We keep losing cleaning contracts in shops, schools and clinics because our walk-behind machines are too big for the aisles and need a person on them all shift. I want a small robot that scrubs and dries hard floors by itself. It has to work while people are about, so it must notice feet, furniture and stairs, and anyone passing must be able to stop it at once. Working size is 550 x 550 mm on the floor at most, and 700 mm high. Keep it under 45 kg with its battery and without water, because two people will lift it into a van. One person should also be able to push it to the next room.

It should do 700 square metres an hour, run 3 hours on a charge and carry 8 litres of clean water. The sites have 10 mm door thresholds, which it must get over, and wheelchair ramps of 1:12, which it must drive up and stand on without rolling away. Some customers run labs and clean rooms, so whatever air it blows out has to be filtered to HEPA 14. Night cleaners look after it: changing the brush, rinsing the parts that touch the dirty water and emptying it must not need a toolbox.

We expect to build 2,000 a year. Factory cost should be about €3,500, assembled, and I don't want a heap of tooling that takes five years to pay back. Processes and suppliers are up to you.

**Design reasoning**

**What the floor and the ramp ask**

I take 40 kg dry and 48 kg with water. A 1:12 ramp then pulls back with 48 x 9.81 x sin 4.8° = 39 N, and rolling adds about 9 N at 2%. Scrubbing on the level costs about the same: 19 N at the brush, 19 N at the wiping blades and 9 N of rolling. Two wheels therefore have to push 48 N steadily. For 700 m²/h with a 382 mm brush the robot must move at 700 / 3600 / 0.382 = 0.51 m/s, and turns need something in hand.

**A roller, because discs don't fit the length**

Two 200 mm disc brushes would scrub the same width. In a row, a front castor's swing (92 mm), the discs (200), the squeegee (30), the drive wheels (140) and a rear castor's swing (86) add up to 548 mm. That leaves 2 mm of the 550 for all gaps and the skirt. An 80 mm roller saves 120 mm.

From front to rear come castor, roller, squeegee, drive wheels and a small rear castor, which hangs 12 mm off the floor and only stops tipping. The squeegee is 444 mm long and the wheels stand within 326 mm, so they run on dried floor.

**Where the scanner looks out**

A lidar on top would fit under 700 mm, but it would look over feet and low furniture. I put it in a 34 mm slot, 165 to 199 mm above the floor. A wedge-shaped neck behind it carries the body and hides the rear. Ultrasonic sensors on all four sides, two 3D sensors, four drop sensors and contact strips inside the skirt cover the rest.

**One tank to carry**

Separate clean and dirty tanks would need two moulds, two sets of latches and two trips to the sink. One hollow-walled HDPE tank holds 8.45 litres in its walls, and the well inside them takes the dirty water. It slides out to the rear once two latches are pushed down. Rotational moulding makes the closed hollow in one piece with a cheap tool. Such a tank strays by about 1%, so rubber bellows and a floating water socket meet it.

**Pressing on the floor without fighting the guides**

The roller deck weighs 31 N and a spring adds 10 to 17 N, so the brush gets 41 to 48 N. Floor drag of 19 N acts 136 mm below the middle of a 57 mm guide bush, and loads its ends with 2 x 19 x 136 / 57 = 91 N. In a plain bush with friction of 0.2, that would take 18 N from the brush pressure. I use long ball bushes on 12 mm stainless rods.

The squeegee floats on its own rods and springs, so brush and blades don't share load or wear. It rocks 1.5° each way, which is 7.6 mm across the wheel track.

One self-locking 150 N actuator lifts both. Deck, squeegee bar and two springs make 31 + 11 + 39 = 81 N, plus friction, against a current limit set to 140 N. A second actuator would add cost.

**Drives**

| Axis | Needs | Has |
|---|---|---|
| Each wheel, 140 mm | 24 N x 0.07 m = 1.7 N·m | 2.7 rated, 6 peak, 100 rpm = 0.73 m/s |
| Each wheel's brake on 1:12 | 39 N x 0.07 / 2 = 1.4 N·m | 0.1 x 30 = 3 N·m |
| Roller, friction 0.4 | 48 N x 0.4 x 0.04 m = 0.77 N·m | 0.9 rated, 2 peak, 800 rpm |

The wheel gearmotors lie in line with their axle. The roller's 80 W motor lies above it and drives through a 13 to 48 tooth belt.

**Taking a threshold at speed**

At 0.73 m/s the robot carries 13 J. Stopped in 10 mm, that is 1.3 kN at the front castor's axle. The 3 mm aluminium chassis alone, even at its full 466 mm width, would see 1.3 kN x 127 mm / 699 mm³ = 236 MPa, above its yield of about 190. So the castor hangs on a 4 mm steel keel, whose two webs run back over the brush deck to near the drives. They see 1.3 kN x 97 mm / 1541 mm³ = 82 MPa, below their yield of 235.

**Frame first, covers second**

Load-bearing shells would need deep, heavily ribbed tools. Instead the chassis, four 15 mm steel posts and a steel head frame take the loads of drives, castor and handle. The moulded ABS, PC-ABS and PC covers mostly just close it, though the neck also bears the weight of tank and battery. Frame parts are laser cut, bent or sawn and need no tools of their own, so tooling money goes to the covers and water parts. The roller's hood is a sawn aluminium extrusion, and rubber blades and foam seals are die cut.

Two nylon grips are screwed to upturned tabs of the chassis. Half of 48 kg at a grip's outer edge gives 235 N x 34 mm / 75 mm³ = 107 MPa at the tab's root, below yield. The folding handle locks in 15° steps and stands about 850 mm high when raised.

**Air, water and power**

A 100 W fan draws water and air through a 22 mm bore riser into the well. The air goes on through the fan and a HEPA 14 cassette, and leaves over the tank. The pump feeds seven 0.5 mm jets that spray on the roller.

The pack is 25.2 V x 20 Ah = 504 Wh. The stop button on the lid has two contacts, and each drops one of two relays in series.

Motors, pump, fan, battery, sensors, castors, wheels and bearings are bought. Cables rise into the head through a 35 mm grommet. Those to the lid hang in a loop near its hinges.

**Assembly and service**

Drives, posts, keel and castors go on the chassis first. Brush deck and squeegee bar are hung from below, then skirt, deck cover, roller and squeegee are fitted. Floor, battery bay, body and tank follow, and the head is closed last.

A cleaner turns one cap with a coin and takes off the right cover. The squeegee then slides out sideways along its own curve. The roller follows once its end plate is twisted 9°.

**Check against the brief**

The model that follows has none of the changes that this list still calls for; all of them must be made before its moulds are ordered and before its release.

- Floor size: met, 496 mm long over the folded handle's grip and 486 mm wide, of 550 each.
- Height: met, 629 mm of 700 over the stop button.
- Mass: 40 kg by estimate as drawn, but 42.6 with the larger pack named below, and the other changes add to that. The limit of 45 is open until the changed robot is weighed.
- 700 m²/h: met on speed, at 70% of the maximum; losses in turns and overlaps, and how dry it leaves the floor, are to be tested.
- 3 hours: missed at full load. Brush 64 W, fan 100 W and wheels 24 W make 188 W before losses and electronics, so 504 Wh last less than 2.7 h. Three hours need an average of 168 W, with fan and brush turned down; to be tested. By their rated currents, the brush and wheel motors turn 75% and 45% of their power into work; pump, lights, brakes and electronics take up to 39 W. For full load the pack must therefore grow to (64 / 0.75 + 100 + 24 / 0.45 + 39) x 3 / 25.2 = 33 Ah, which adds 2.6 kg, and further by what it loses with age. Built like the drawn pack it takes 3.8 litres, and the bay has room for little more than that one's 2.3, so denser cells or a larger bay have to be worked out.
- 8 litres: carried, but missed in use. Drawn at 8 litres, a tank that comes out 1% small would hold about 7.8, so it is drawn at 8.45 and then still holds 8.45 x 0.97 = 8.2. Roughly 1 litre lies below the outlet, which sits 13 mm above the tank's inner floor, and can't be pumped. That needs a pick-up tube which leaves no more than 0.2 litres, or 2 mm; how it gets into the closed tank through the valve's 10 mm bush has to be worked out. The level sensor stands 10 mm above the outlet, so the controller lets the pump deliver another 0.8 litres once the water has sunk past it. With the tube, that must become 0.8 + 1 - 0.2 = 1.6 litres. The dirty well has given up 0.4 litres to the clean water and stops the work at 5, so it may need emptying before the clean water is gone. How much comes back is to be measured; above 5 litres, the well must grow.
- 10 mm thresholds: clearance met by only 2 mm, with 12 mm under raised brush and rear castor, but missed under the blades. Raised, they can still rock, which lowers one end by 222 x sin 1.5° = 5.8 mm, to 6.2. Their rail needs a stop that levels it when raised. Climbing is to be tested. From a standstill the 60 mm castor needs a push of 1.1 times its load, so thresholds should be taken rolling.
- 1:12 ramp: torque and brakes met; tyre grip when wet to be tested. It travels up ramps but doesn't scrub them at rated torque.
- HEPA 14: missed in part. The suction air passes a cassette of that class, and leaks round it are to be tested. The fan motor's cooling air isn't filtered, and can leave by the vents in the head's sides. That air needs a HEPA 14 cassette of its own, joined to the motor because the head has other gaps, and sized to keep the motor cool; its room in the head and the motor's heat are to be checked.
- Care without a toolbox: met for roller, squeegee and tank, with a coin, and for the suction pipe and its hose. Clips that need a screwdriver would keep these two in the robot, so the hose's clips have wing screws; the pipe then pulls up out of the head, which opens the riser to a brush. Missed for the squeegee's rail, which stays in the robot and can only be rinsed there. The rail's pivot can't be drawn, with the drive motors 11 mm behind its head, so the rail must hang on a catch that a hand reaches through the right arch; its way out has to be worked out. The tank has no drain and is tipped out. Spare rollers must come with their end bearing pressed in.
- Pushing: the brakes can be freed while there is power; the push that the 30:1 gearboxes then need is to be tested. Missed for a dead robot, which has to be carried. The brakes need a hand release that must be held, instead of the one on the display, so that it can't run off on a ramp; room for it at the motors is to be checked.
- Lifting by two: open on mass, as above, and missed by the grips. The tabs bear a still load, but a jerk that doubles it gives 2 x 107 = 214 MPa, above yield. The grips lie low, 165 to 192 mm above the floor, so the robot can roll over in the lifters' hands. The grips must move up to the steel head frame, above tank and battery, and bear that jerk; room for hands under the folded handle is to be checked, and the balance is then to be tested.
- Working among people: stop button fitted; detection and stopping distance to be tested. Missed at stairs by the front drop sensors, which look down only 10 mm ahead of the front castor's contact; stopping in that from full speed takes 1.3 kN, and the robot weighs 471 N. They must look ahead by its stopping distance. The folded grip leads the skirt by 16 mm and meets legs before the contact strips do, so it needs a strip too. There is no debris tray, so floors are swept first; the buyer must be asked whether that will do.
- Cost: not costed, nor is the tooling's payback shown. Parts, assembly and the tools for 28 moulded plastic pieces, the tank, its lid's gasket and the roller's extruded hood must be quoted. The untooled frame, single tank, single lift and catalogue drives serve it.
- 2,000 a year: the processes are chosen for it; whether one tank mould yields 8 a working day has to be worked out.

design.py (build123d, millimetres) builds the pieces and their assembly, and ends with product, the parts list, where each made piece names the folder of its shop programs. Its other words: bodies: what moves as one, the first standing still; joins: how the copies of a body hold; joints: a tree, each at 0 in the pose drawn; stops: copies that meet at the end of a range; couples: gears, screws, belts and cables; followers: pushed along until they touch; rolls: how it runs on the floor; springs: their two ends; cables: drawn only; order: each copy with the way it comes from, and how far; show: about six seconds of the product at work; along: threaded on before the wire is fixed; carries: the load of its use; yearly: how many are made in a year; spec: the ratings, loads, sizes and flows of such a product; drives: what moves each axis. Part 1 of 6:

FILE: design.py
"""Compact robotic scrubber-dryer. The front is -y; the robot's own right side, with the hatch, is -x.

Shells, frame plates and other pieces that exist once share the robot's origin: on the floor, under the middle of the skirt.
"""

import functools
import math

from build123d import *


UP, DOWN, LEFT, RIGHT, FRONT, REAR = (0, 0, 1), (0, 0, -1), (1, 0, 0), (-1, 0, 0), (0, -1, 0), (0, 1, 0)
SIDES = (-1, 1)  # right, left
HEIGHT = 629
WALL, DRAFT = 3, math.tan(math.radians(1))  # of the mouldings
ROOT_R, THIN_ROOT_R = 1.5, 1.2  # in their inside corners, half of a wall of 3 or of 2.5
GATE_ROOM = 0.6  # beside a gate, whose stub stands up to 0.5 proud
SHUT_OFF = 4  # degrees; the sides of a notch lean so much where a mould's halves close on each other
SEAM_Y, SEAM_GAP = 6, 0.6  # upright seam between the front and rear shells
CLEAR = {3: 3.4, 4: 4.5, 5: 5.5, 6: 6.6, 2.9: 3.3, 3.5: 4}  # clearance hole for each screw
PILOT = {2.9: 2.3, 3.5: 2.8}  # hole for each tapping screw

# Skirt and deck cover, screwed fast to the chassis. Their plans are rounded squares, given by half their width and the centre of their corners.
CORNER = 78
SKIRT_Z, SKIRT_TOP, SKIRT_HALF, SKIRT_TOP_HALF, SKIRT_WALL = 22, 165, 240, 238.5, 3.5
LEDGE_HALF, LUG_R = 226, 9  # the ledge that the deck cover lies on
DECK_HALF, DECK_Z = 235, SKIRT_TOP - WALL
NECK_TOP, NECK_HALF, NECK_R, PROW, NECK_SHOULDER_Y = 199, 201, 97, (22, -168), -42
WELL_D, WELL_BOSS_D = 9, 15
RAIL_HALF, RAIL_H, RAIL_Y = 14, 5, (20, 190)  # guides the tank
PULL_Y, PULL_W, PULL_FOOT, PULL_H, PULL_X, PULL_WALL, PULL_RIDGE = 3, 80, 12, 27, 239, 2.5, 6

# Roller covers and the coin-slot cap
COVER_X, COVER_REAR, COVER_SHOULDER_Z, COVER_SLOPE, COVER_R, COVER_EDGE = 243, -27, 68, 23.5, 42, 5
COVER_GAP, COVER_BACK_HALF, BEAD_W, BEAD_H = 1.2, 230, 4, 1.2
COVER_LEAN = 3  # degrees, of the arch's sides, the cover's foot and the band's ends, on which their moulds shut
CAP_Y, CAP_Z, CAP_D, CAP_STEM_D, CAP_STEM_L, COIN_SLOT = -112, 59, 48, 11, 36, (34, 2.6, 1.5)
COVER_POSTS = ((-136, 36.5), (-53, 65))  # y, z of the left cover's screws; the right cover's peg stands at the first

# Body, hatch and sensor hood
BODY_Z, BODY_TOP, BODY_HALF, BODY_LEAN = NECK_TOP, 425, 235, 10.5
HATCH_FRONT, HATCH_Z, HATCH_R, HATCH_GAP, HATCH_OPEN = -133, (208, 380), 10, 1, 110
HATCH_AXIS_Y, HATCH_AXIS_DEPTH, HATCH_ROD_D, HATCH_LUG_Z, HATCH_LUG_T = -114, 9, 4, (216, 368), 3
LOCK_Y, LOCK_Z, LOCK_D, LOCK_FLATS, LOCK_GRIP, LOCK_CAM = -31, 299, 19, 16, 16.2, 30
LOCK_SQUARE, LOCK_PLAY = 6, 0.3  # the cam's hole
FINGER_NOTCH = (30, 2.5)
HOOD_BASE, HOOD_TIP, HOOD_TOP = (82, 366), (46, -221, 386), (50, 423)  # half width and height; half width, y and height
HOOD_BLEND, LOWER_WINDOW, STUD_Z, STUD_D, STUD_H, STUD_L = 4, (72, 11), (232, 261), 10, 9, 12
SONAR_FACE, SONAR_PITCH, SONAR_DISC, SONAR_FRONT_Z, SONAR_Y, SONAR_Z, SONAR_REAR_Z = (47, 23), 23, 17, 349, 47, 474, 541
HATCH_ROD_HEAD = (7, 1.5)
TAB_W, TAB_T, TAB_TOP = 14, 6, 440  # tabs that rise from the body into the dark seam

# Head
HEAD_CORNER, HEAD_HALF, HEAD_LEAN = 74, 193.5, 2
TRAY_TOP, TRAY_HALF, TRAY_T, SEAM_SCREW_Z = 434, 191.5, 2.5, 429.5
TRAY_HOLE_D = 3.8  # its M3 screws lie up to 294 apart, over which moulding and frame stray by 0.67
BAND_TOP, HEAD_TOP, FLANGE_HALF, HEAD_SCREW_HALF = 453, 586, 173, 181
RING_TOP, RING_HALF, RING_R, RING_WALL, RING_FOOT_Z, RING_LUG_HALF = 610, 200.3, 9, 3.5, 596, 173
RING_LEDGE_HALF, LID_MAGNET = 174, (12, 3)
LID_HALF, LID_TOP, LID_OPEN = 183, 611, 95
LID_GATE_W, SHELL_GATE_W = 14, 10  # both at the rear
LID_RIB_X, LID_RIB_Y, LID_RIB_H, LID_RIB_HALF, DISPLAY_GASKET_T, DISPLAY_GAP = (0, 49, 98, 140), (-68, 0, 60, 120), 18, 163, 1, 0.7
BEZEL, BEZEL_STEP, BEZEL_WINDOW, BEZEL_H, BEZEL_Z, BEZEL_HOLE = (93, 37), (86, 30), (78, 22), 3.5, 553, (85, 29)
VENT, VENT_Y, VENT_Z = (39, 3.2), 53, (550, 558, 566)
DISPLAY_WINDOW, DISPLAY_Y, DISPLAY_SIZE, DISPLAY_HOLES = (144, 72), -118, (160, 88, 8), (174, 50)
STOP_AT, STOP_D, POWER_AT, POWER_D, DIMPLE_AT = (116, -149), 16, (24, -22), 16, (0, 116)
HINGE_X, HINGE_Y, HINGE_Z, HINGE_W, HINGE_PITCH, HINGE_SCREW_Z = 48, 205, 590, 40, 22, 568  # lid hinges

# Handle
HANDLE_X, HANDLE_Y, HANDLE_Z, HANDLE_SWING = 216, 126, 544, 150
TUBE_D, TUBE_WALL, TUBE_BEND_R, TUBE_START, TUBE_KINK_Y, TUBE_DROOP, TUBE_SLOPE_L = 25, 2, 110, 27, -63, 39, 227
GRIP_D, GRIP_LEG, GRIP_END_R = 34, 6, 3
HUB_D, HUB_WALL, HUB_IN, HUB_OUT, SOCKET_D, SOCKET_R, SOCKET_L, SOCKET_SCREW = 50, 3.7, 199, 233, 31, 10, 68, 55
COLLAR_D, COLLAR_X, COLLAR_BLEND = 57.5, 198, 4  # the rear shell rises round each boss, up to a seam beside the hub
TEETH, TOOTH_W, TOOTH_TIP_R, LOCK_CUP_R, LOCK_TOOTH_L, LOCK_IN_HUB, LOCK_TRAVEL, BUTTON_D = 24, 2, 18.6, 18.2, 15, 4, 5, 28  # splined lock
LIP_R, LIP_L, STOP_LUG, STOP_L, BOSS_PCD, BOSS_BASE = 23, 12, 16, 6, 26, 4
BOSS_GROOVE, HUB_GROOVE, OVERRUN = 2.6, 2.25, 1.1  # the lock has 0.5 degrees of play each way and the stops lie beyond that, so that only its teeth bear
BOSS_PEG, BOSS_PEG_PCD = (6, 2.8), 36  # three pegs clock each boss on its cheek
AXLE_L, SPOKE, SPOKE_T, LOCK_T, LEG_AT, LEG = 70, 48, 5, 2.5, (6, 9), (5, 3)  # the hub is bolted through an eye on one spoke; the button's two legs pass beside it
TUBE_PLUG_D, TUBE_PLUG_L = 20, 2 * (SOCKET_SCREW - TUBE_START)
SPRING_WIRE, SPRING_D, SPRING_FITTED, SPRING_FREE, SPRING_COILS = 0.8, 9, 37, 48, 12

# Tank: 8.45 litres of clean water in its hollow wall, for 8 if it comes out small. The well that it surrounds takes the 5 that come back; a sensor then stops the work, with the water
# 44 under the rim. If it doesn't, a ball shuts the air port 15 higher, and the fan's racing stops it. Its inside
TANK_FRONT, TANK_TOP, TANK_WALL, TANK_EDGE, POCKET_EDGE, LEAST_EDGE = 7, 420, 4, 6, 5, 1.5
SUMP_HALF, SUMP_Y, SUMP_R, SUMP_Z, SUMP_EDGE = 142, (29, 170), (25, 75), 236, 16
FILLER_AT, FILLER_D, OUTLET_AT, OUTLET_D, BUSH_BORE, VALVE_SHANK = (172, 40), 25, (150, 216), 16, 10, 11.2
RECESS_TURN, RECESS_W, RECESS_BACK_R, RECESS_FLOOR = 56, 44, 99, 330  # fingers draw the tank here while the thumbs hold the latches
HOLD_TURN, HOLD_R, HOLD, HOLD_DEPTH = 25, 121, (90, 24), 24  # hand holds in the underside, to carry it by
LATCH_TURN, LATCH_W, LATCH_Z, LATCH_BACK_R, LATCH_FLOOR, LATCH_WALL, LATCH_RIBS, LATCH_RIB_PITCH = 15, 44, 372, 86, 352, 2.5, 3, 4
LATCH_PIN_AT, LATCH_PIN_L, LATCH_BORE, TANK_INSERT = (101, 11), 60, 6.2, (10, 12)  # the pin lies behind the ramp, so that the ramp's push doesn't cock the latch
NOSE_X, NOSE_Y, NOSE_H, NOSE_RAMP, STRIKE_T = (168, 176), (85, 108), 10.5, 20, 4  # a 28 degree ramp; it catches by 5.5, and by 3.3 on a tank that is 1% short
TANK_LID_Z, TANK_LID_T, TANK_LID_LAP, TANK_LID_RAMP, TANK_LID_EAR = 423, 2.5, 11, 8, (36, 112)  # it stands on its rim; two ears reach over the finger recesses
TANK_LID_PLUG, TANK_LID_PLAY, TANK_LID_RIBS, TANK_LID_RIB_H, TANK_LID_RAMP_HALF = 17, 6, (-112, -32, 32, 112), 15, 115
GASKET_T, GASKET_GRIP, GASKET_LIP = 2.5, 5, (1, 6)  # the well's wall bends the lip back by 1.15, and strays by 0.8 a side
CAGE_D, CAGE_SPIGOT, CAGE_PCD, STRAINER_L, FLOAT_CAGE_L, LEVEL_CAGE_L, LEVEL_FLOAT = 44, 8, 58, 120, 70, 100, (36, 64)  # the level float stands 47 out of the water
LEVEL_RISE = LEVEL_CAGE_L - 2 - LEVEL_FLOAT[1]
DIRTY_PORT, AIR_PORT, FULL_AT, PORT_D, DOME_D, DOME_Z, PORT_SPIGOT = (-72, 72), (72, 72), (0, 90), 26, 59, 447, (30, 8)
PORT_FLANGE, PORT_SEAT, CLAMP_D, CLAMP_BORE, CLAMP_T, CLAMP_PCD, CLAMP_TURNS = (38, 2), 1.6, 52, 33.2, 3, 45, (-110, 0, 110)  # each port ring's flange is squeezed by 20%
EMPTY_AT, PROBE_D, PROBE_HOLES = (55, 226), 18, 30  # x, z of the sensor that looks at the clean water
FOAM_D, FOAM_T, FOAM_GAP = 34, 4, 2.8  # squeezed by 30%

# Chassis and frame
CHASSIS_Z, CHASSIS_T, CHASSIS_HALF, CHASSIS_BEND_R = 156, 3, 233, 4
CHASSIS_TOP = CHASSIS_Z + CHASSIS_T
LIFT_TAB_X, LIFT_TAB_W, LIFT_TAB_TOP = 216, 50, 188
POST_W, POSTS, POST_CROSS_Z, POST_THREAD = 15, ((-100, -5.5), (100, -5.5), (-40, -135), (40, -135)), (240, 355), 15
FLOOR_T, FLOOR_HALF, BULKHEAD_Y, SHEET_T = 2, 231.2, 2, 2
FLOOR_TOP = BODY_Z + FLOOR_T
FRAME_T, FRAME_X, FRAME_FRONT, FRAME_REAR, CHEEK_FRONT, FRAME_LIP = 3, 153, -163, 171, -128, (112, 462)
MAST_W, MAST_TOP, MAST_TAB_Y, HINGE_WALL_HALF, HINGE_WALL_TOP = 70, 592.7, -182, 70, 578
BEAM_HALF, BEAM_Y, BEAM_TOP, BEAM_SCREW_X = 145, (-17, 18), 472, 137
FRAME_TOP = TRAY_TOP + FRAME_T
BATTERY_X, BATTERY_Y, BATTERY_Z, BAY_ROOF_Z, BAY_SOCKET_AT = (-186, -30), (-104, -16), (209, 378), 384, (-63, 330)
SLIDE_X, SLIDE_T, SLIDE_RIBS, SLIDE_WALL_TOP, SLIDE_FLARE = (-228, -36), 2.5, (-90, -70, -50, -30), 224, (26, 5)  # the battery slides on it, 2 above the sill
SILL_TAB_Y = -30  # from here back, the floor reaches under the hatch's sill
LOCK_TOP, EYE_Z = HUB_IN + LIP_L + LOCK_IN_HUB - HANDLE_X, FRAME_X + AXLE_L - 0.2 - HANDLE_X  # along the handle's axis, from the middle of its tube
BUTTON_RIM, BUTTON_TOP = EYE_Z + 0.2 + LOCK_TRAVEL, HUB_OUT + 2 - HANDLE_X
SPRING_SEAT = HANDLE_X + LOCK_TOP - LOCK_T - SPRING_FITTED - FRAME_X  # in the handle's boss
HARNESS_AT, HARNESS_D, FEED_AT, FEED_HOLE_D, LEAD_HOLE_D = (55, -48), 35, (22, -126), 12, 10
LIDAR_LEAD_AT, LIDAR_HOLE_D, LIDAR_WINDOW_D = (-10, -134), 20, 16  # these pass the lidar's plug
BAY_GROMMET, CAMERA_NOTCH = (24, 19), (20, 6)  # these pass the battery lead's XT60 plug, and the lower 3D sensor's

# Running gear
WHEEL_D, WHEEL_W, TYRE_T, WHEEL_X, AXLE_Y = 140, 34, 9, 163, 78
AXLE_Z = WHEEL_D / 2
BRACKET_X, BRACKET_T, BRACKET_FLANGE, BRACKET_HALF = 124, 4, 48, 96
GEARBOX_D, GEARBOX_L, GEARBOX_PILOT, GEARBOX_PCD, DRIVE_MOTOR_W, DRIVE_MOTOR_L, SHAFT_D, SHAFT_L, KEY = 52, 52, 28, 42, 57, 66, 12, 36, (4, 16)
FRONT_CASTOR, REAR_CASTOR = dict(y=-186, d=60, w=22, h=76, trail=16), dict(y=185, d=50, w=20, h=64, trail=18)  # the rear one clears a 10 mm step, and only stops tipping
MOUNT_W, MOUNT_L, MOUNT_WALL, CASTOR_HOLES = 80, 62, 4, 46
KEEL_T, KEEL_HALF, KEEL_FLANGE, KEEL_TABS, KEEL_WEB_Z, KEEL_SCREW_X = 4, 36, 58, ((-217, -147), (8, 40)), (110, 144), 50  # leads a step's blow from the front castor back to the drives
LIDAR_Y, LIDAR_W, LIDAR_HOLES, LIDAR_D, LIDAR_BASE = -200, 54, 42, 36, 3.5
DROP_AT = ((170, -180), (150, 190))  # four sensors under the chassis look at the floor, 90 and more from the nearest wheel
BUMP_Z, BUMP_T, BUMP_Y = (28, 40), 1, ((-250, -165), (-15, 250))  # two strips inside the skirt's free edge feel it bend when it touches something

# Brush deck
ROLLER_Y, ROLLER_Z, ROLLER_D, ROLLER_HALF, CORE_D, TUFT_ROWS, ROLLER_FLOAT = -90, 52, 80, 191, 48, 14, 1.5
LIFT, STROKE = 12, 20  # bristles and blades hang LIFT above the floor; the rest of the stroke bends them, and follows dips and wear
HOUSING_HALF, HOUSING_R, HOUSING_T, HOUSING_CHAMFER, HOUSING_LIP_Z = 198, 44.5, 3, 23, 66  # the front lip passes 6 from the castor at full stroke
HOUSING_TOP = ROLLER_Z + HOUSING_R + HOUSING_T
SCREW_PORTS, SPRAY_BORE, SPRAY_D, SPRAY_TOP = ((-137.5, 75), (-40.5, 58.5)), (-126, 89), 5, 96.5
JET_D, JET_X = 0.5, range(-165, 166, 55)  # the pump is pulsed at its full 250 ml/min, which gives 3 m/s at every jet
PLATE_T, PORT_THREAD = 5, 13
PLATE_X = HOUSING_HALF + PLATE_T
BELT_PITCH, BELT_TEETH, BELT_W, BELT_BACK, ROLLER_TEETH, MOTOR_TEETH, BELT_CENTRES, PULLEY_X = 3, 83, 9, 0.8, 48, 13, 75.5, 206  # HTD 3M
PULLEY_HUB_L, PULLEY_FLANGE, PULLEY_FACE = 7, 1.2, 10.3  # the roller's pulley has no flanges, so the belt slides on with 2.8 to spare
PULLEY_W = PULLEY_FACE + 2 * PULLEY_FLANGE
SET_SCREW_X = PULLEY_X + PULLEY_W + PULLEY_HUB_L / 2
JOCKEY_AT, JOCKEY_D, JOCKEY_THROW, JOCKEY_L = (-105.3, 85), 16, 1.5, 18  # a roller on an eccentric sleeve takes that up, on the slack side
CASE_HALF, CASE_NECK, CASE_Z, CASE_R, CASE_X, CASE_WALL, CASE_EARS = 28, 21, (24, 92, 108, 149), 20, 229.5, 2.5, ((-123.5, 56), (-56.5, 84), (-116.5, 136))
CASE_WINDOW_AT, CASE_WINDOW_D = (-99.5, 82), 28  # the belt is felt and tightened through it, with the left cover off
BRUSH_MOTOR_D, BRUSH_MOTOR_L, BRUSH_MOTOR_PILOT, BRUSH_MOTOR_PCD = 42, 100, 17, 36
BEARING_6001, BEARING_6000, SEAL, BEARING_PRESS = (12, 28, 8), (10, 26, 8), (15, 24, 7), 0.01
CARRIER_D, CARRIER_L, CARRIER_FLANGE, CARRIER_PCD = 36, 26, (53, 5), 44
SPINDLE_X, SPINDLE_NOSE, DOG_X, DOG, PULLEY_BORE = (96, 226), 16, 138, (4, 24), 10
ROLLER_FUNNEL = (148, 166)  # lifts a roller that is slid in along the floor on to the spindle
IDLER_THREAD, IDLER_HEAD, IDLER_NOSE = 14, (22, 8), 5
BAYONET_D, BAYONET_L, BAYONET_HEAD, BAYONET_TURN = 5, 6, (9, 4), 9  # the idler plate twists on under the heads of two shoulder screws, with 1 to spare
IDLER_X = HOUSING_HALF + BAYONET_L  # its outer face, once the cap has drawn it against them
GUIDE_X, GUIDE_D, GUIDE_L, GUIDE_BUSH, BUSH_FLANGE, BUSH_PCD = 70, 12, 94, (21, 57), 6, 32  # long linear ball bushes, which the rods never leave
STIRRUP_H, STIRRUP_HALF, STIRRUP_FOOT, STIRRUP_W, LIFT_PIN_L, LIFT_WASHER = 16, 15, 38, 24, 25, (20, 1.5)
LIFT_WASHER_Z = HOUSING_TOP + STIRRUP_H - SHEET_T + LIFT_PIN_L
DECK_SPRING_WIRE, DECK_SPRING_D, DECK_SPRING_FREE, DECK_SPRING_COILS = 0.8, 9, 36, 8  # adds 10 to 17 N to the deck's 31 N, all of it on the roller
ACTUATOR_W, ACTUATOR_H, ACTUATOR_NOSE, ACTUATOR_HOLES = 42, 34, (22, 13), 31  # NEMA 17 face

# Squeegee, drawn raised. It slides along its own curve into a rail, which rocks under a bar that floats on guides and springs of its own.
SQUEEGEE_Y, SQUEEGEE_R, SQUEEGEE_HALF, HOLDER_W, HOLDER_Z, HOLDER_TOP, HOLDER_WALL, HOLDER_END = -17, 1050, 222, 20, 25, 41.5, 2.5, 218
HOLDER_FLANGE, HOLDER_TAB, HOLDER_NOSE, CATCH_AT, CATCH_H, CATCH_TONGUE = 12.8, 238, 12, (90, 0), 0.6, (26, 8)
BLADE_T, BLADE_TOP, BLADE_SLOT, BLADE_SLOTS, STRIP_T, STRIP_Z, BLADE_SCREW_Z, BLADE_SCREW_PITCH = 3, 36, (4, 7), 12, 2, (26, 36), 31, 80
BLADE_FOLD, FLAP_Z = 2, 13.5  # two gauge wheels set how far the blades fold; the end flaps then just wipe the floor
TRACK_HALF, TRACK_PLAY, TRACK_FRONT, TRACK_LIPS = 195, 0.3, -47, {-1: ((22, 48), (130, 160)), 1: ((22, 48), (108, 134), (166, 192))}  # the rail; its lips, front and rear
TRACK_Z = HOLDER_TOP + TRACK_PLAY
TRACK_TOP = TRACK_Z + HOLDER_WALL
SPLASH_Y, SPLASH_TOP = (-34.2, -32), 72  # a wall on the rail, which laps the housing by 18 and shuts in the roller's spray
ROCK, ROCK_Z, ROCK_PIN, ROCK_EAR, ROCK_STOP_X, TAIL_HALF = 1.5, 53, (8, 30), (9, 10), 100, 18  # 1.5 degrees are 7.6 under one drive wheel
BAR_Z, BAR_T, BAR_HALF, BAR_Y, BAR_EAR_X = 64, 3, 108, (-31.7, 0), 34
BAR_TOP = BAR_Z + BAR_T
BAR_ROD_AT, BAR_ROD_L, GAUGE_Y, GAUGE_D, GAUGE_W, GAUGE_SLOT = (50, -12), 126, 22, 24, 8, (-1.5, 2.5)  # the wheels are raised in their slots as the blades wear
GAUGE_Z = LIFT + BLADE_FOLD + GAUGE_D / 2
BAR_SPRING_WIRE, BAR_SPRING_D, BAR_SPRING_FREE, BAR_SPRING_COILS = 1.2, 16, 90, 14  # at work two add 28 N to the bar's 11; the blades need 32
BAR_SPRING_FITTED = CHASSIS_TOP + BUSH_FLANGE - GUIDE_BUSH[1] - BAR_TOP
RISER_Z, RISER_SEAL = TRACK_TOP + FOAM_GAP, (29, 21)
ARM_Z, ARM_W = LIFT_WASHER_Z + LIFT_WASHER[1], 34
RISER_D, RISER_WALL, RISER_TOP, PIPE_D, PIPE_WALL, PIPE_TOP, PIPE_HOLE = 25, 1.5, 194, 32, 2, 476, 40
GLAND_D, GLAND_H, GLAND_SOCKET, GROOVE_D, GROOVE_Z, ORING = 36, 36, 12, 28.5, (6, 8.5), (25, 2)
PIPE_L = PIPE_TOP - CHASSIS_TOP - GLAND_H + GLAND_SOCKET
HOSE_WALL, HOSE_STRETCH, HOSE_LAP, HOSE_CLIP = 3, 0.6, 22, (9, 0.7)

# Suction, water and electronics
FAN_D, FAN_H, FAN_PCD, FAN_TURN, FAN_MOTOR, HORN_AT, HORN_D = 96, 34, 110, 80, (48, 74), (-31, 17.5), 29  # a bypass fan: its motor stands outside the wet air
FAN_Z = DOME_Z + TRAY_T + FOAM_GAP
BOX_HALF, BOX_Y, BOX_TOP, BOX_WALL, BOX_INLET_D, FILTER_Y, SPOUT = 66, (128, 177), 515, 2.5, 35, (141, 161), (62, 15)  # the filter's box
FOOT_T, EAR_T = 3.5, 2.5  # under the screws of the left cover and the fan, and of cased units
PUMP_AT, PUMP_PORTS, COUPLING_D, COUPLING_HOLES, COUPLING_FLOAT = (141, -108), 18, 20, 38, 2
BOARD, BOARD_AT, BOARD_HOLES, BOARD_LIFT = (150, 82, 2), (54, -108), (140, 72), 9
EBOX_HALF, EBOX_Y, EBOX_CHAMFER, EBOX_NICHE, EBOX_TOP, EBOX_WALL = 146, (-157, -22), (22, 19), (14, 32, -42), 534, 2.5  # walls and a screwed lid shut the boards off from hose and filter
EBOX_FEET, EBOX_POSTS, EBOX_NOTCH_X, EBOX_NOTCH_H = ((-105, -32), (105, -32), (136, -108), (-35, -147)), ((151.5, -45), (151.5, -110)), (103, 139), 6  # cables come in by two notches under the lid
COMPUTER, COMPUTER_AT, COMPUTER_PORTS = (100, 76, 32), (-82, -82), 11
TRACKER, TRACKER_AT = (44, 30, 12), (-84, -138)
WHEEL_DRIVER, WHEEL_DRIVER_AT, BRUSH_DRIVER, BRUSH_DRIVER_AT = (60, 96, 26), (57, 350), (44, 64, 22), (142, 330)
UPPER_CAMERA, LOWER_CAMERA = (90, 25, 27), (76, 16, 20)
UPPER_EYES, LOWER_EYES = ((-20, 0, 11), (20, 0, 11), (-1, 0, 7), (7, 0, 6), (-9, 3, 3), (-9, -3, 3), (35, 0, 2)), ((-19, 0, 11), (0, 0, 11), (19, 0, 11))


# Shapes and features that many pieces share

def tan(degrees):
    return math.tan(math.radians(degrees))


def at(origin, z=UP, x=None):
    """A place whose z axis points the given way."""
    return Plane(origin, x_dir=x or (REAR if abs(Vector(z).normalized().X) > 0.9 else LEFT), z_dir=z).location


def spots(points, z, way=UP):
    return [at((x, y, z), way) for x, y in points]


def four(x, y, centre=(0, 0)):
    return [(centre[0] + i * x, centre[1] + j * y) for i in SIDES for j in SIDES]


def both(*points):
    """Each point, and its twin on the other side."""
    return [(side * x, *rest) for x, *rest in points for side in SIDES]


def symmetric(*points):
    """An outline from its half at +x."""
    return [*points, *[(-x, *rest) for x, *rest in points[::-1]]]


def circle_of(place, d, count, start=0):
    return [place * Rot(0, 0, start + 360 * k / count) * Pos(d / 2, 0, 0) for k in range(count)]


def square(half, corner=CORNER):
    return symmetric((half, -half, half - corner), (half, half, half - corner))


def rectangle(w, h, r):
    return symmetric((w / 2, -h / 2, r), (w / 2, h / 2, r))


def outline(points):
    """A flat face from corners (x, y) or (x, y, radius)."""
    corners, edges = [], []
    for before, (x, y, *r), after in zip([points[-1], *points], points, [*points[1:], points[0]]):
        p = Vector(x, y)
        a, b = (Vector(*before[:2]) - p).normalized(), (Vector(*after[:2]) - p).normalized()
        half = math.radians(a.get_angle(b)) / 2
        corners.append((p + a * (r[0] / math.tan(half)), p + (a + b).normalized() * (r[0] / math.sin(half) - r[0]), p + b * (r[0] / math.tan(half))) if r and r[0] > 0 else (p,))
    for corner, following in zip(corners, [*corners[1:], corners[0]]):
        if len(corner) == 3:
            edges.append(Edge.make_three_point_arc(*corner))
        if (following[0] - corner[-1]).length > 1e-6:
            edges.append(Edge.make_line(corner[-1], following[0]))
    return Face(Wire(edges))


def moved_corners(points, by):
    """The corners of a line moved to its left, and the way that it turns at each."""
    for before, point, after in zip([points[-1], *points], points, [*points[1:], points[0]]):
        p = Vector(*point[:2])
        a, b = (p - Vector(*before[:2])).normalized(), (Vector(*after[:2]) - p).normalized()
        q = p + Vector(-a.Y - b.Y, a.X + b.X) * (by / (1 + a.dot(b)))
        yield q.X, q.Y, math.copysign(1, a.cross(b).Z)


def grown(points, by):
    """An outline moved outward."""
    hand = math.copysign(1, sum(a[0] * b[1] - b[0] * a[1] for a, b in zip(points, [*points[1:], points[0]])))
    return [(x, y, *[r + by * hand * turn for r in point[2:]]) for (x, y, turn), point in zip(moved_corners(points, -by * hand), points)]


def folded(points, t, r):
    """The section of a sheet of thickness t about a middle line, with bends of inside radius r."""
    def side(line):
        ends = [Vector(*p) + Vector(a[1] - b[1], b[0] - a[0]).normalized() * (t / 2) for p, a, b in ((line[0], *line[:2]), (line[-1], *line[-2:]))]
        padded = [*line, (line[-1][0] + 1.7, line[-1][1] + 2.9)]
        bends = [(x, y, r if turn > 0 else r + t) for x, y, turn in list(moved_corners(padded, t / 2))[1:-2]]
        return [(ends[0].X, ends[0].Y), *bends, (ends[1].X, ends[1].Y)]
    return side(points) + side(points[::-1])


def level(on, z):
    """A plane or a place, moved so far along its z axis."""
    return (on.location if isinstance(on, Plane) else on) * Pos(0, 0, z)


def tapered(points, *rows, on=Plane.XY):
    """A solid through an outline that is grown by so much at each height: rows of (growth, height)."""
    return loft([level(on, z) * outline(grown(points, by)) for by, z in rows], ruled=True, mode=Mode.PRIVATE).solid()


def pad(*rows, corner=CORNER):
    """A solid through rounded squares: rows of (half width, height)."""
    return tapered(square(200, corner), *[(half - 200, z) for half, z in rows])


def prism(points, z0, z1, on=Plane.XY):
    way = level(on, z1).position - level(on, z0).position
    return extrude(level(on, z0) * outline(points), amount=way.length, dir=way.normalized(), mode=Mode.PRIVATE).solid()


def spun(points, angle=360):
    """A solid turned about z from a profile of (radius, height) corners."""
    return revolve(Plane.XZ.location * outline(points), Axis.Z, angle, mode=Mode.PRIVATE).solid()


def block(x0, x1, y0, y1, z0, z1):
    return Solid.make_box(x1 - x0, y1 - y0, z1 - z0, Plane((x0, y0, z0)))


def rod(d, z0, z1, on=Location(), draft=0):
    """A cylinder from z0 to z1 of a place; with draft it narrows toward z1."""
    base = Plane((0, 0, z0), z_dir=(0, 0, z1 - z0))
    return on * (Solid.make_cone(d / 2, d / 2 - draft * abs(z1 - z0), abs(z1 - z0), base) if draft else Solid.make_cylinder(d / 2, abs(z1 - z0), base))


def stadium(size, z0, z1, on=Plane.XY):
    return prism(rectangle(*size, size[1] / 2), z0, z1, on)


def port(size, place, lean):
    """A slot through a leaning wall. It widens outward, so that a level slide can form it."""
    return tapered(rectangle(*size, size[1] / 2), (-tan(lean + 1), -WALL - 1), ((WALL + 1) * tan(lean + 1), 1), on=place)


def hexagon(flats, z0, z1, on=Plane.XY):
    r = flats / math.sqrt(3)
    return prism([(r * math.cos(k * math.pi / 3), r * math.sin(k * math.pi / 3)) for k in range(6)], z0, z1, on)


def rounded(solid, r, end):
    """A solid with the edges of its bottom (0) or its top (-1) rounded."""
    return solid.fillet(r, solid.edges().group_by(Axis.Z)[end])


def new_edges_at(builder, z):
    """The level edges that the last feature made at a height, such as the root of a wall."""
    return builder.edges(Select.LAST).filter_by(lambda edge: all(abs((edge @ u).Z - z) < 0.01 for u in (0, 0.5, 1)))


def cut(*solids):
    add(list(solids), mode=Mode.SUBTRACT)


def keep(solid):
    add(solid, mode=Mode.INTERSECT)


def holes(places, d, z0=1, z1=-12):
    """Holes along the z axis of each place."""
    cut(*[rod(d, z0, z1, place) for place in places])


def bosses(places, d, z0, z1):
    """Drafted bosses that grow from z0 to z1 of each place."""
    add([rod(d, z0, z1, place, DRAFT) for place in places])


def body_half(z):
    return BODY_HALF - (z - BODY_Z) * tan(BODY_LEAN)


def head_half(z):
    return HEAD_HALF + (z - BAND_TOP) * tan(HEAD_LEAN)


def body_cone(inset=0, z0=BODY_Z, z1=BODY_TOP):
    return pad((body_half(z0) - inset, z0), (body_half(z1) - inset, z1))


def head_cone(inset, z0, z1):
    return pad((head_half(z0) - inset, z0), (head_half(z1) - inset, z1), corner=HEAD_CORNER)


def on_body(way, along, z):
    """A place on a flat side of the body, with z pointing out and y up the slope."""
    return on_wall(way, along, z, body_half(z), BODY_LEAN)


def on_head(way, along, z):
    return on_wall(way, along, z, head_half(z), -HEAD_LEAN)


def on_wall(way, along, z, half, lean):
    out = Vector(way)
    return at(out * half + Vector(along * abs(out.Y), along * abs(out.X), z), out + Vector(0, 0, tan(lean)), Vector(UP).cross(out))


def sideways(side, x, points):
    """Places on a face at x that looks to that side, from (y, z) points."""
    return [at((side * x, y, z), (side, 0, 0)) for y, z in points]


def hatch_axis(z):
    r = body_half(z) - CORNER - HATCH_AXIS_DEPTH
    return Vector(-CORNER - math.sqrt(r ** 2 - (HATCH_AXIS_Y + CORNER) ** 2), HATCH_AXIS_Y, z)


def on_squeegee(arc, offset=0, z=0):
    """A place on the squeegee's curve, so far along it and so far behind it, with z pointing to the rear."""
    return Pos(0, SQUEEGEE_Y - SQUEEGEE_R, z) * Rot(0, 0, -math.degrees(arc / SQUEEGEE_R)) * at((0, SQUEEGEE_R + offset, 0), REAR)


# Where the pieces and their screws sit. A screw's place is the middle of the face under its head, with z pointing out.

HATCH_HINGE = at(hatch_axis(FLOOR_TOP), hatch_axis(BAY_ROOF_Z) - hatch_axis(FLOOR_TOP), FRONT)
HATCH_FACE = on_body(RIGHT, 0, HATCH_Z[0])
LOCK_PLACE = on_body(RIGHT, LOCK_Y, LOCK_Z) * Rot(0, 0, 180)
LIDAR_LEAD_PLACE = at((0, PROW[1], SKIRT_TOP + 13), FRONT)
STUD_PLACES = [on_body(FRONT, 0, z) for z in STUD_Z]
SONAR_PLACES = [on_body(FRONT, 0, SONAR_FRONT_Z), on_head(RIGHT, SONAR_Y, SONAR_Z), on_head(LEFT, SONAR_Y, SONAR_Z), on_head(REAR, 0, SONAR_REAR_Z)]
BEZEL_PLACE = on_head(FRONT, 0, BEZEL_Z)
HOOD_ROOT, HOOD_EDGE = Vector(0, -body_half(HOOD_BASE[1]), HOOD_BASE[1]), Vector(0, *HOOD_TIP[1:])
HOOD_FACE = at(HOOD_ROOT + (HOOD_EDGE - HOOD_ROOT) * 0.45, Vector(LEFT).cross(HOOD_EDGE - HOOD_ROOT))
LOWER_CAMERA_PLACE = HOOD_FACE * Pos(0, 0, -WALL - 0.5 - LOWER_CAMERA[2])
UPPER_CAMERA_PLACE = at((0, FRAME_FRONT, BEZEL_Z), FRONT)
HANDLE_PLACES = [at((side * HANDLE_X, HANDLE_Y, HANDLE_Z), (side, 0, 0), FRONT) for side in SIDES]
BOSS_PLACES = [place * Pos(0, 0, FRAME_X - HANDLE_X) * Rot(0, 0, side * HANDLE_SWING / 2) for side, place in zip((1, -1), HANDLE_PLACES)]
LOCK_RING_PLACES = [place * Pos(0, 0, HANDLE_X - FRAME_X) for place in BOSS_PLACES]
LATCH_PLACES, RECESS_PLACES, HOLD_PLACES = [[Pos(side * CORNER, CORNER, 0) * Rot(0, 0, 90 - side * (90 - turn)) for side in SIDES] for turn in (LATCH_TURN, RECESS_TURN, HOLD_TURN)]
LATCH_PINS = [place * Pos(LATCH_PIN_AT[0], side * LATCH_PIN_AT[1], LATCH_FLOOR) for side, place in zip(SIDES, LATCH_PLACES)]
DRIVE_PLACES = [at((side * (BRACKET_X - BRACKET_T), AXLE_Y, AXLE_Z), (side, 0, 0), UP) for side in SIDES]
BRACKET_PLACES = [Pos(0, AXLE_Y, 0) * Rot(0, 0, 90 - side * 90) for side in SIDES]
PULL_PLACES = [at((side * LIFT_TAB_X, PULL_Y, SKIRT_TOP), (side, 0, 0), (0, side, 0)) for side in SIDES]
CASTOR_PLACES = [Pos(0, castor["y"], CHASSIS_Z - MOUNT_W) for castor in (FRONT_CASTOR, REAR_CASTOR)]
DROP_PLACES = spots(both(*DROP_AT), CHASSIS_Z, DOWN)
ROLLER_PLACE = at((0, ROLLER_Y, ROLLER_Z), LEFT, UP)
BRUSH_MOTOR_PLACE = ROLLER_PLACE * Pos(BELT_CENTRES, 0, HOUSING_HALF)
SET_SCREW_PLACE = at((0, 0, SET_SCREW_X - PULLEY_X), LEFT)  # in a pulley
JOCKEY_PLACE, CASE_WINDOW = at((PLATE_X, *JOCKEY_AT), LEFT, UP), at((CASE_X, *CASE_WINDOW_AT), LEFT)
CAP_PLACE = at((-COVER_X, CAP_Y, CAP_Z), RIGHT)
ACTUATOR_PLACE = Pos(0, ROLLER_Y, CHASSIS_TOP)
GUIDE_PLACES = [place * Rot(0, 0, 90) for place in spots(both((GUIDE_X, ROLLER_Y)), CHASSIS_TOP)] + spots(both(BAR_ROD_AT), CHASSIS_TOP)
GAUGE_PLACES = [at((side * (BAR_EAR_X - BAR_T), GAUGE_Y, GAUGE_Z), (-side, 0, 0)) for side in SIDES]
ROCK_PLACE = at((0, ROCK_EAR[1], ROCK_Z), REAR)
FLAP_PLACES = [on_squeegee(side * HOLDER_END) * at((0, 0, 0), (side, 0, 0), (0, 0, side)) for side in SIDES]
IDLER_PLACE, BAYONET_PLACES = at((-IDLER_X, ROLLER_Y, ROLLER_Z), RIGHT), sideways(-1, HOUSING_HALF, SCREW_PORTS)
GLAND_PLACE = Pos(0, SQUEEGEE_Y, CHASSIS_TOP)
FAN_PLACE = Pos(*AIR_PORT, FAN_Z)
BOX_INLET = at((AIR_PORT[0] + HORN_AT[0], BOX_Y[0], FAN_Z + HORN_AT[1]), FRONT)
SPOUT_PLACE = Pos(0, BOX_Y[1] - 1 - SPOUT[1] / 2, FRAME_TOP)
EMPTY_PLACE, FULL_PLACE = at((EMPTY_AT[0], BULKHEAD_Y, EMPTY_AT[1]), FRONT), Pos(*FULL_AT, FRAME_TOP) * Rot(0, 0, 90)
LEVEL_FLOAT_PLACE = Pos(*FULL_AT, TANK_LID_Z - LEVEL_FLOAT[1] - LEVEL_RISE)
MAGNET_PLACE = Pos(0, -RING_LUG_HALF, RING_FOOT_Z - LID_MAGNET[1])
OUTLET_PLACE = at((OUTLET_AT[0], TANK_FRONT, OUTLET_AT[1]), FRONT)
COUPLING_PLACE = at((OUTLET_AT[0], BULKHEAD_Y, OUTLET_AT[1]), FRONT)
SOCKET_PLACE = at((BATTERY_X[1] + 6, *BAY_SOCKET_AT), RIGHT)
HINGE_PLACES = [Pos(side * HINGE_X, 0, 0) for side in SIDES]
WHEEL_DRIVER_PLACE, BRUSH_DRIVER_PLACE = [at((x, BULKHEAD_Y, z), FRONT) for x, z in (WHEEL_DRIVER_AT, BRUSH_DRIVER_AT)]

SKIRT_SCREWS = spots([*four(211, 143), *both((57, -224))], SKIRT_TOP)
DECK_SCREWS = spots(both((92, -150), (153, -150)), DECK_Z)
NECK_SCREWS = spots(both((160, 60), (58, 160)), DECK_Z)
LIDAR_SCREWS = spots(four(LIDAR_HOLES / 2, LIDAR_HOLES / 2, (0, LIDAR_Y)), SKIRT_TOP + LIDAR_BASE)
PULL_SCREWS = [place * Pos(x, PULL_H / 2, PULL_WALL) for place in PULL_PLACES for x in (-14, 14)]
SEAM_SCREWS = [on_wall(way, along, SEAM_SCREW_Z, TRAY_HALF, 0) for way, along in ((FRONT, -56), (FRONT, 56), (RIGHT, -4), (LEFT, -4))]
SOCKET_SCREWS = [place * Pos(SOCKET_SCREW, 0, SOCKET_D / 2 - 1.3) for place in HANDLE_PLACES]
BRACKET_HOLES = four(11, 50, (BRACKET_X - 29, 0))
BRACKET_SCREWS = [place * Pos(x, y, CHASSIS_TOP) for place in BRACKET_PLACES for x, y in BRACKET_HOLES]
GEARBOX_SCREWS = [p for place in DRIVE_PLACES for p in circle_of(place * Pos(0, 0, BRACKET_T), GEARBOX_PCD, 4, 45)]
MOUNT_HOLES = four(CASTOR_HOLES / 2, CASTOR_HOLES / 2)
MOUNT_SCREWS = [CASTOR_PLACES[1] * Pos(x, y, MOUNT_W + CHASSIS_T) for x, y in MOUNT_HOLES]
KEEL_SCREWS = spots(both(*[(KEEL_SCREW_X, y) for front, rear in KEEL_TABS for y in (front + 8, rear - 8)]), CHASSIS_TOP)
CASTOR_SCREWS = [place * at((x, y, -2), DOWN) for place in CASTOR_PLACES for x, y in MOUNT_HOLES]
DROP_SCREWS = [p for place in DROP_PLACES for p in circle_of(place * Pos(0, 0, EAR_T), PROBE_HOLES, 2)]
POST_FOOT_SCREWS = spots(POSTS[:2], CHASSIS_Z - BRACKET_T, DOWN) + spots(POSTS[2:], CHASSIS_Z, DOWN)
POST_TOP_SCREWS = spots(POSTS[:2], FRAME_TOP + FRAME_T) + spots(POSTS[2:], FRAME_TOP)
BEAM_SCREWS = spots(both((BEAM_SCREW_X, POSTS[0][1])), FRAME_TOP + FRAME_T)
GUIDE_SCREWS = [p for place in GUIDE_PLACES for p in circle_of(place * Pos(0, 0, BUSH_FLANGE), BUSH_PCD, 2)]
ROD_SCREWS = spots(both((GUIDE_X, ROLLER_Y)), HOUSING_TOP - HOUSING_T, DOWN) + spots(both(BAR_ROD_AT), BAR_Z, DOWN)
ACTUATOR_SCREWS = spots(four(ACTUATOR_HOLES / 2, ACTUATOR_HOLES / 2, (0, ROLLER_Y)), CHASSIS_Z, DOWN)
STIRRUP_SCREWS = spots(both((STIRRUP_FOOT - 8, ROLLER_Y)), HOUSING_TOP - HOUSING_T, DOWN)
CHASSIS_NUTS = spots([(place.position.X, place.position.Y) for place in SKIRT_SCREWS + DECK_SCREWS + NECK_SCREWS + GUIDE_SCREWS], CHASSIS_Z, DOWN)
PLATE_SCREWS = sideways(1, PLATE_X, SCREW_PORTS)
PLUG_SCREWS = sideways(1, PLATE_X, [SPRAY_BORE])
SPRAY_PLUG_PLACE = at((-HOUSING_HALF, *SPRAY_BORE), RIGHT)
CARRIER_SCREWS = circle_of(ROLLER_PLACE * Pos(0, 0, PLATE_X), CARRIER_PCD, 3)
BRUSH_MOTOR_SCREWS = circle_of(BRUSH_MOTOR_PLACE * Pos(0, 0, PLATE_T), BRUSH_MOTOR_PCD, 4, 45)
COVER_SCREWS, CASE_SCREWS = [sideways(1, PLATE_X + FOOT_T, points) for points in (COVER_POSTS, CASE_EARS)]
JOCKEY_SCREWS = sideways(1, PLATE_X + JOCKEY_L, [(JOCKEY_AT[0], JOCKEY_AT[1] - JOCKEY_THROW)])
BLADE_ARCS = [BLADE_SCREW_PITCH * (k - 2.5) for k in range(6)]
BLADE_SLOT_ARCS = [2 * SQUEEGEE_HALF * ((k + 0.5) / BLADE_SLOTS - 0.5) for k in range(BLADE_SLOTS)]
JET_PLACES = [at((x, *SPRAY_BORE), (0, 1, -1)) for x in JET_X]
BLADE_SCREWS = [on_squeegee(arc, -HOLDER_W / 2 - BLADE_T - STRIP_T, BLADE_SCREW_Z) * Rot(180, 0, 0) for arc in BLADE_ARCS]
FLAP_SCREWS = [place * Pos(0, BLADE_SCREW_Z, BLADE_T) for place in FLAP_PLACES]
FLOOR_SCREWS = spots([*both((125, -7)), (0, -152)], FLOOR_TOP)
BULKHEAD_SCREWS = [at((x, BULKHEAD_Y + SHEET_T, z), REAR) for x, _ in POSTS[:2] for z in POST_CROSS_Z]
BAY_SCREWS = spots([(-7, -100), (-7, -56)], FLOOR_TOP + SHEET_T)
SLIDE_SCREWS = spots([(x, sum(BATTERY_Y) / 2) for x in (-150, -60)], FLOOR_TOP + SLIDE_T)
BAY_POST_SCREWS = [at((POSTS[2][0], POSTS[2][1] + POST_W / 2 + SHEET_T, z), REAR) for z in POST_CROSS_Z]
CAGE_SCREWS = spots([(x, y + side * CAGE_PCD / 2) for x, y in (DIRTY_PORT, AIR_PORT, FULL_AT) for side in SIDES], TANK_LID_Z - CAGE_SPIGOT - 2, DOWN)
CLAMP_HOLES = [Rot(0, 0, turn) * Pos(CLAMP_PCD / 2, 0, 0) for turn in CLAMP_TURNS]
PORT_SCREWS = [place * hole for place in spots([DIRTY_PORT, AIR_PORT], DOME_Z + TRAY_T) for hole in CLAMP_HOLES]
BAY_SOCKET_SCREWS = [SOCKET_PLACE * at((x, 0, -SHEET_T), DOWN) for x in (-20, 20)]
PUMP_SCREWS = spots([(PUMP_AT[0] + side * 23, PUMP_AT[1]) for side in SIDES], FLOOR_TOP + 3)

DRIVER_SCREWS = [place * Pos(0, side * (size[1] / 2 + 5), EAR_T) for place, size in ((WHEEL_DRIVER_PLACE, WHEEL_DRIVER), (BRUSH_DRIVER_PLACE, BRUSH_DRIVER)) for side in SIDES]
DRIVER_SCREWS += circle_of(EMPTY_PLACE * Pos(0, 0, EAR_T), PROBE_HOLES, 2)
COUPLING_PINS = circle_of(COUPLING_PLACE, COUPLING_HOLES, 2)
CAMERA_BRACKET_SCREWS = [at((x, y - POST_W / 2 - SHEET_T, POST_CROSS_Z[1]), FRONT) for x, y in POSTS[2:]]
CAMERA_SCREWS = [place * at((side * 22.5, 0, -t), DOWN) for place, t in ((LOWER_CAMERA_PLACE, SHEET_T), (UPPER_CAMERA_PLACE, FRAME_T)) for side in SIDES]
TRAY_SCREWS = spots(both((130, -30), (120, 125)), TRAY_TOP - TRAY_T, DOWN)
PANEL_SCREWS = spots(both((74, -HEAD_SCREW_HALF), (HEAD_SCREW_HALF, -74), (HEAD_SCREW_HALF, -22)), BAND_TOP + WALL)
REAR_SHELL_SCREWS = spots(both((HEAD_SCREW_HALF, 14), (HEAD_SCREW_HALF, 78)), TRAY_TOP + WALL)
BOSS_SCREWS = [p for place in BOSS_PLACES for p in circle_of(place * Pos(0, 0, BOSS_BASE), BOSS_PCD, 3)]
BOSS_PEGS = circle_of(Location(), BOSS_PEG_PCD, 3, 60)
FAN_SCREWS = circle_of(Pos(*AIR_PORT, FRAME_TOP + FOOT_T), FAN_PCD, 3, FAN_TURN)
BOX_SCREWS = spots(both((BOX_HALF + 7, sum(FILTER_Y) / 2)), FRAME_TOP + BOX_WALL) + circle_of(FULL_PLACE * Pos(0, 0, EAR_T), PROBE_HOLES, 2)
BOARD_SCREWS = spots(four(BOARD_HOLES[0] / 2, BOARD_HOLES[1] / 2, BOARD_AT), FRAME_TOP + BOARD_LIFT + BOARD[2])
MODULE_SCREWS = spots([(x + side * (size[0] / 2 + 5), y) for size, (x, y) in ((COMPUTER, COMPUTER_AT), (TRACKER, TRACKER_AT)) for side in SIDES], FRAME_TOP + EAR_T)
EBOX_SCREWS, EBOX_LID_SCREWS = spots(EBOX_FEET, FRAME_TOP + EBOX_WALL), spots(both(*EBOX_POSTS), EBOX_TOP + SHEET_T)
RING_SCREWS = spots(both((RING_LUG_HALF, -60), (RING_LUG_HALF, 70), (148, -140), (91, -171.5)), RING_FOOT_Z, DOWN)  # two stand beside the stop button
DISPLAY_SCREWS = spots(four(DISPLAY_HOLES[0] / 2, DISPLAY_HOLES[1] / 2, (0, DISPLAY_Y)), LID_TOP - WALL - DISPLAY_GAP - DISPLAY_SIZE[2] - 2, DOWN)
LID_HINGE_SCREWS = [place * at((side * HINGE_PITCH / 2, RING_LUG_HALF, RING_FOOT_Z - 2), DOWN) for place in HINGE_PLACES for side in SIDES]
FRAME_HINGE_SCREWS = [place * on_head(REAR, side * HINGE_PITCH / 2, HINGE_SCREW_Z) * Pos(0, 0, 2) for place in HINGE_PLACES for side in SIDES]


# The lower shells

def cover_outline(bottom=SKIRT_Z):
    """The arch of a roller cover, in y and z."""
    top = COVER_SHOULDER_Z + (COVER_REAR - CAP_Y + COVER_R - 3) * tan(COVER_SLOPE)
    front, rear = lambda z: CAP_Y - COVER_R + (z - CAP_Z) * tan(COVER_LEAN), lambda z: COVER_REAR + (COVER_SHOULDER_Z - z) * tan(COVER_LEAN)
    return [(rear(bottom), bottom), (COVER_REAR, COVER_SHOULDER_Z, 9), (front(top), top, COVER_R), (front(bottom), bottom)]


def skirt_cone(inset=0, z0=SKIRT_Z, z1=SKIRT_TOP):
    return pad(*[(SKIRT_HALF - inset + (SKIRT_TOP_HALF - SKIRT_HALF) * (z - SKIRT_Z) / (SKIRT_TOP - SKIRT_Z), z) for z in (z0, z1)])


def make_skirt():
    with BuildPart() as skirt:
        add(skirt_cone())
        fillet(skirt.edges().group_by(Axis.Z)[-1], 1.5)
        add(skirt_cone(-BEAD_H) & prism(grown(cover_outline(0), COVER_GAP + BEAD_W), -COVER_X, COVER_X, Plane.YZ))  # bead round each arch
        cut(rounded(skirt_cone(SKIRT_WALL, SKIRT_Z - 1, CHASSIS_TOP), ROOT_R, -1))
        cut(pad((DECK_HALF + 0.4, DECK_Z), (DECK_HALF + 0.5, SKIRT_TOP + 1)))  # rebate for the deck cover
        cut(prism(square(LEDGE_HALF), CHASSIS_Z, SKIRT_TOP).cut(*[rod(2 * LUG_R, 1, -12, place) for place in SKIRT_SCREWS]))
        cut(prism(grown(cover_outline(0), COVER_GAP), -COVER_X, COVER_X, Plane.YZ))
        holes(SKIRT_SCREWS, CLEAR[4], 1, -7)
    return skirt.part


def neck_outline():
    return symmetric((*PROW, 12), (NECK_HALF, NECK_SHOULDER_Y, 20), (NECK_HALF, NECK_HALF, NECK_R))


def neck(inset, z0, z1):
    return tapered(neck_outline(), *[(-inset - (z - SKIRT_TOP) * DRAFT, z) for z in (z0, z1)])


def rail_outline():
    return symmetric((RAIL_HALF, RAIL_Y[0], 8), (RAIL_HALF, RAIL_Y[1], 8))


def make_deck_cover(drilled=True):
    """The black floor of the lidar slot, and the wedge-shaped neck that carries the body and the tank."""
    with BuildPart() as deck:
        add(prism(square(DECK_HALF), DECK_Z, SKIRT_TOP))
        add(neck(0, SKIRT_TOP, NECK_TOP))
        fillet(new_edges_at(deck, SKIRT_TOP), ROOT_R)
        add(tapered(rail_outline(), (0, NECK_TOP), (-1, NECK_TOP + RAIL_H)))
        cut(rounded(neck(WALL, DECK_Z - 1, NECK_TOP - WALL), ROOT_R, -1))
        cut(tapered(rail_outline(), (-WALL, NECK_TOP - WALL), (-1 - WALL, NECK_TOP + RAIL_H - WALL)))
        bosses(DECK_SCREWS, WELL_BOSS_D, 0, -WALL)
        bosses(NECK_SCREWS, WELL_BOSS_D + 2, NECK_TOP - WALL - DECK_Z, -WALL)
        fillet(new_edges_at(deck, NECK_TOP - WALL), ROOT_R)
        bosses(LIDAR_SCREWS, 8, -LIDAR_BASE - WALL, -LIDAR_BASE - 2 * WALL)
        bosses(FLOOR_SCREWS, 8, -FLOOR_T - WALL, -14)
        holes(DECK_SCREWS, WELL_D, 0, 4)
        cut(*[rod(WELL_D + 2.5, NECK_TOP - DECK_Z + 1, 0, place, DRAFT) for place in NECK_SCREWS])
        holes(SKIRT_SCREWS + DECK_SCREWS + NECK_SCREWS, CLEAR[4])
        holes(LIDAR_SCREWS, CLEAR[3])
        holes(FLOOR_SCREWS, PILOT[3.5], 0, -15)
        holes(BAY_SCREWS + SLIDE_SCREWS, 6, 0, -9)  # room for screw tips
        cut(*[prism(rectangle(POST_W + 1, POST_W + 1, 1), 1, -4, place) for place in spots(POSTS, NECK_TOP)])
        for point, d in (((0, SQUEEGEE_Y), PIPE_HOLE), (HARNESS_AT, HARNESS_D + 9), (FEED_AT, LEAD_HOLE_D + 5), (LIDAR_LEAD_AT, LIDAR_HOLE_D + 5)):
            holes(spots([point], NECK_TOP), d, 1, -4)
        cut(*[place * block(-LIFT_TAB_W / 2 - 1, LIFT_TAB_W / 2 + 1, -4, 0, -5.7, 0.5) for place in PULL_PLACES])  # the chassis' tabs rise here
        if drilled:
            holes([LIDAR_LEAD_PLACE], LIDAR_WINDOW_D, 2, -6)
    return deck.part


def inside_covers():
    """What lies between the backs of the two roller covers, which follow the skirt's corners."""
    return prism(symmetric((COVER_BACK_HALF - 46, -220), (COVER_BACK_HALF, -100), (COVER_BACK_HALF, 100)), -100, 200)


def case_outline():
    """The belt's case, in y and z."""
    bottom, shoulder, neck, top = CASE_Z
    return [(ROLLER_Y + y, *rest) for y, *rest in symmetric((CASE_HALF, bottom, CASE_R), (CASE_HALF, shoulder, 12), (CASE_NECK, neck, 12), (CASE_NECK, top, 8))]


def case_relief():
    """The left cover's back is cut away round the belt's case and its plug."""
    floor = CASE_X + 2.5
    return tapered(case_outline(), (2 + (floor - PLATE_X) * tan(SHUT_OFF), PLATE_X), (2, floor), on=Plane.YZ)


def under_cover(side):
    """What lies below a roller cover's open foot."""
    foot = lambda x: (side * x, SKIRT_Z + DRAFT * (COVER_X - PLATE_X) + (x - COVER_X) * tan(COVER_LEAN))
    return prism([(side * (COVER_X + 1), -30), foot(COVER_X + 1), foot(PLATE_X - 1), (side * (PLATE_X - 1), -30)], -200, 200, Plane.XZ)


def cover_cup(side):
    """The bare arch of a roller cover, trimmed to the inside of the skirt."""
    arch, lean = cover_outline(-20), DRAFT * (COVER_X - PLATE_X)
    with BuildPart() as cup:
        add(tapered(arch, (0, side * PLATE_X), (-lean, side * COVER_X), on=Plane.YZ))
        fillet(cup.edges().group_by(Axis.X)[-(side > 0)], COVER_EDGE)
        room = tapered(arch, (-WALL, side * PLATE_X), (-WALL - lean, side * (COVER_X - WALL)), on=Plane.YZ)
        cut(room.fillet(COVER_EDGE - WALL, room.edges().group_by(Axis.X)[-(side > 0)]))
        cut(inside_covers(), under_cover(side))
    return cup.part


def make_right_cover():
    """Two sockets fit the heads of the bayonet screws, and a peg keeps the idler plate from twisting off them."""
    (head, high), depth = BAYONET_HEAD, COVER_X - IDLER_X
    sockets, peg = sideways(-1, IDLER_X, SCREW_PORTS), sideways(-1, IDLER_X, COVER_POSTS[:1])
    with BuildPart() as cover:
        add(cover_cup(-1))
        add(rod(CAP_D + 5, -WALL, -2 * WALL, CAP_PLACE))
        add([rod(head + 3.8, depth - WALL, 0.5, place, DRAFT / 2) for place in sockets])
        bosses(peg, 9.2, depth - WALL, 0.3)
        bosses(peg, 6.8, 0.3, -3)
        holes([CAP_PLACE], CAP_D + 2 * GATE_ROOM, 1, -WALL)
        holes([CAP_PLACE], CAP_STEM_D + 1)
        cut(*[rod(head + 0.3, 0, high, place, DRAFT / 2) for place in sockets])
        cut(*[rod(d, -3, depth - WALL, place, DRAFT / 2) for d, places in ((head - 1.6, sockets), (4.4, peg)) for place in places])
    return cover.part


def make_left_cover():
    depth = COVER_X - PLATE_X - FOOT_T
    with BuildPart() as cover:
        add(cover_cup(1))
        cut(case_relief())
        bosses(COVER_SCREWS, WELL_BOSS_D, depth - WALL, -FOOT_T)
        cut(*[rod(WELL_D + 1, depth + 1, 0, place, DRAFT) for place in COVER_SCREWS])  # screw wells
        holes(COVER_SCREWS, CLEAR[4])
    return cover.part
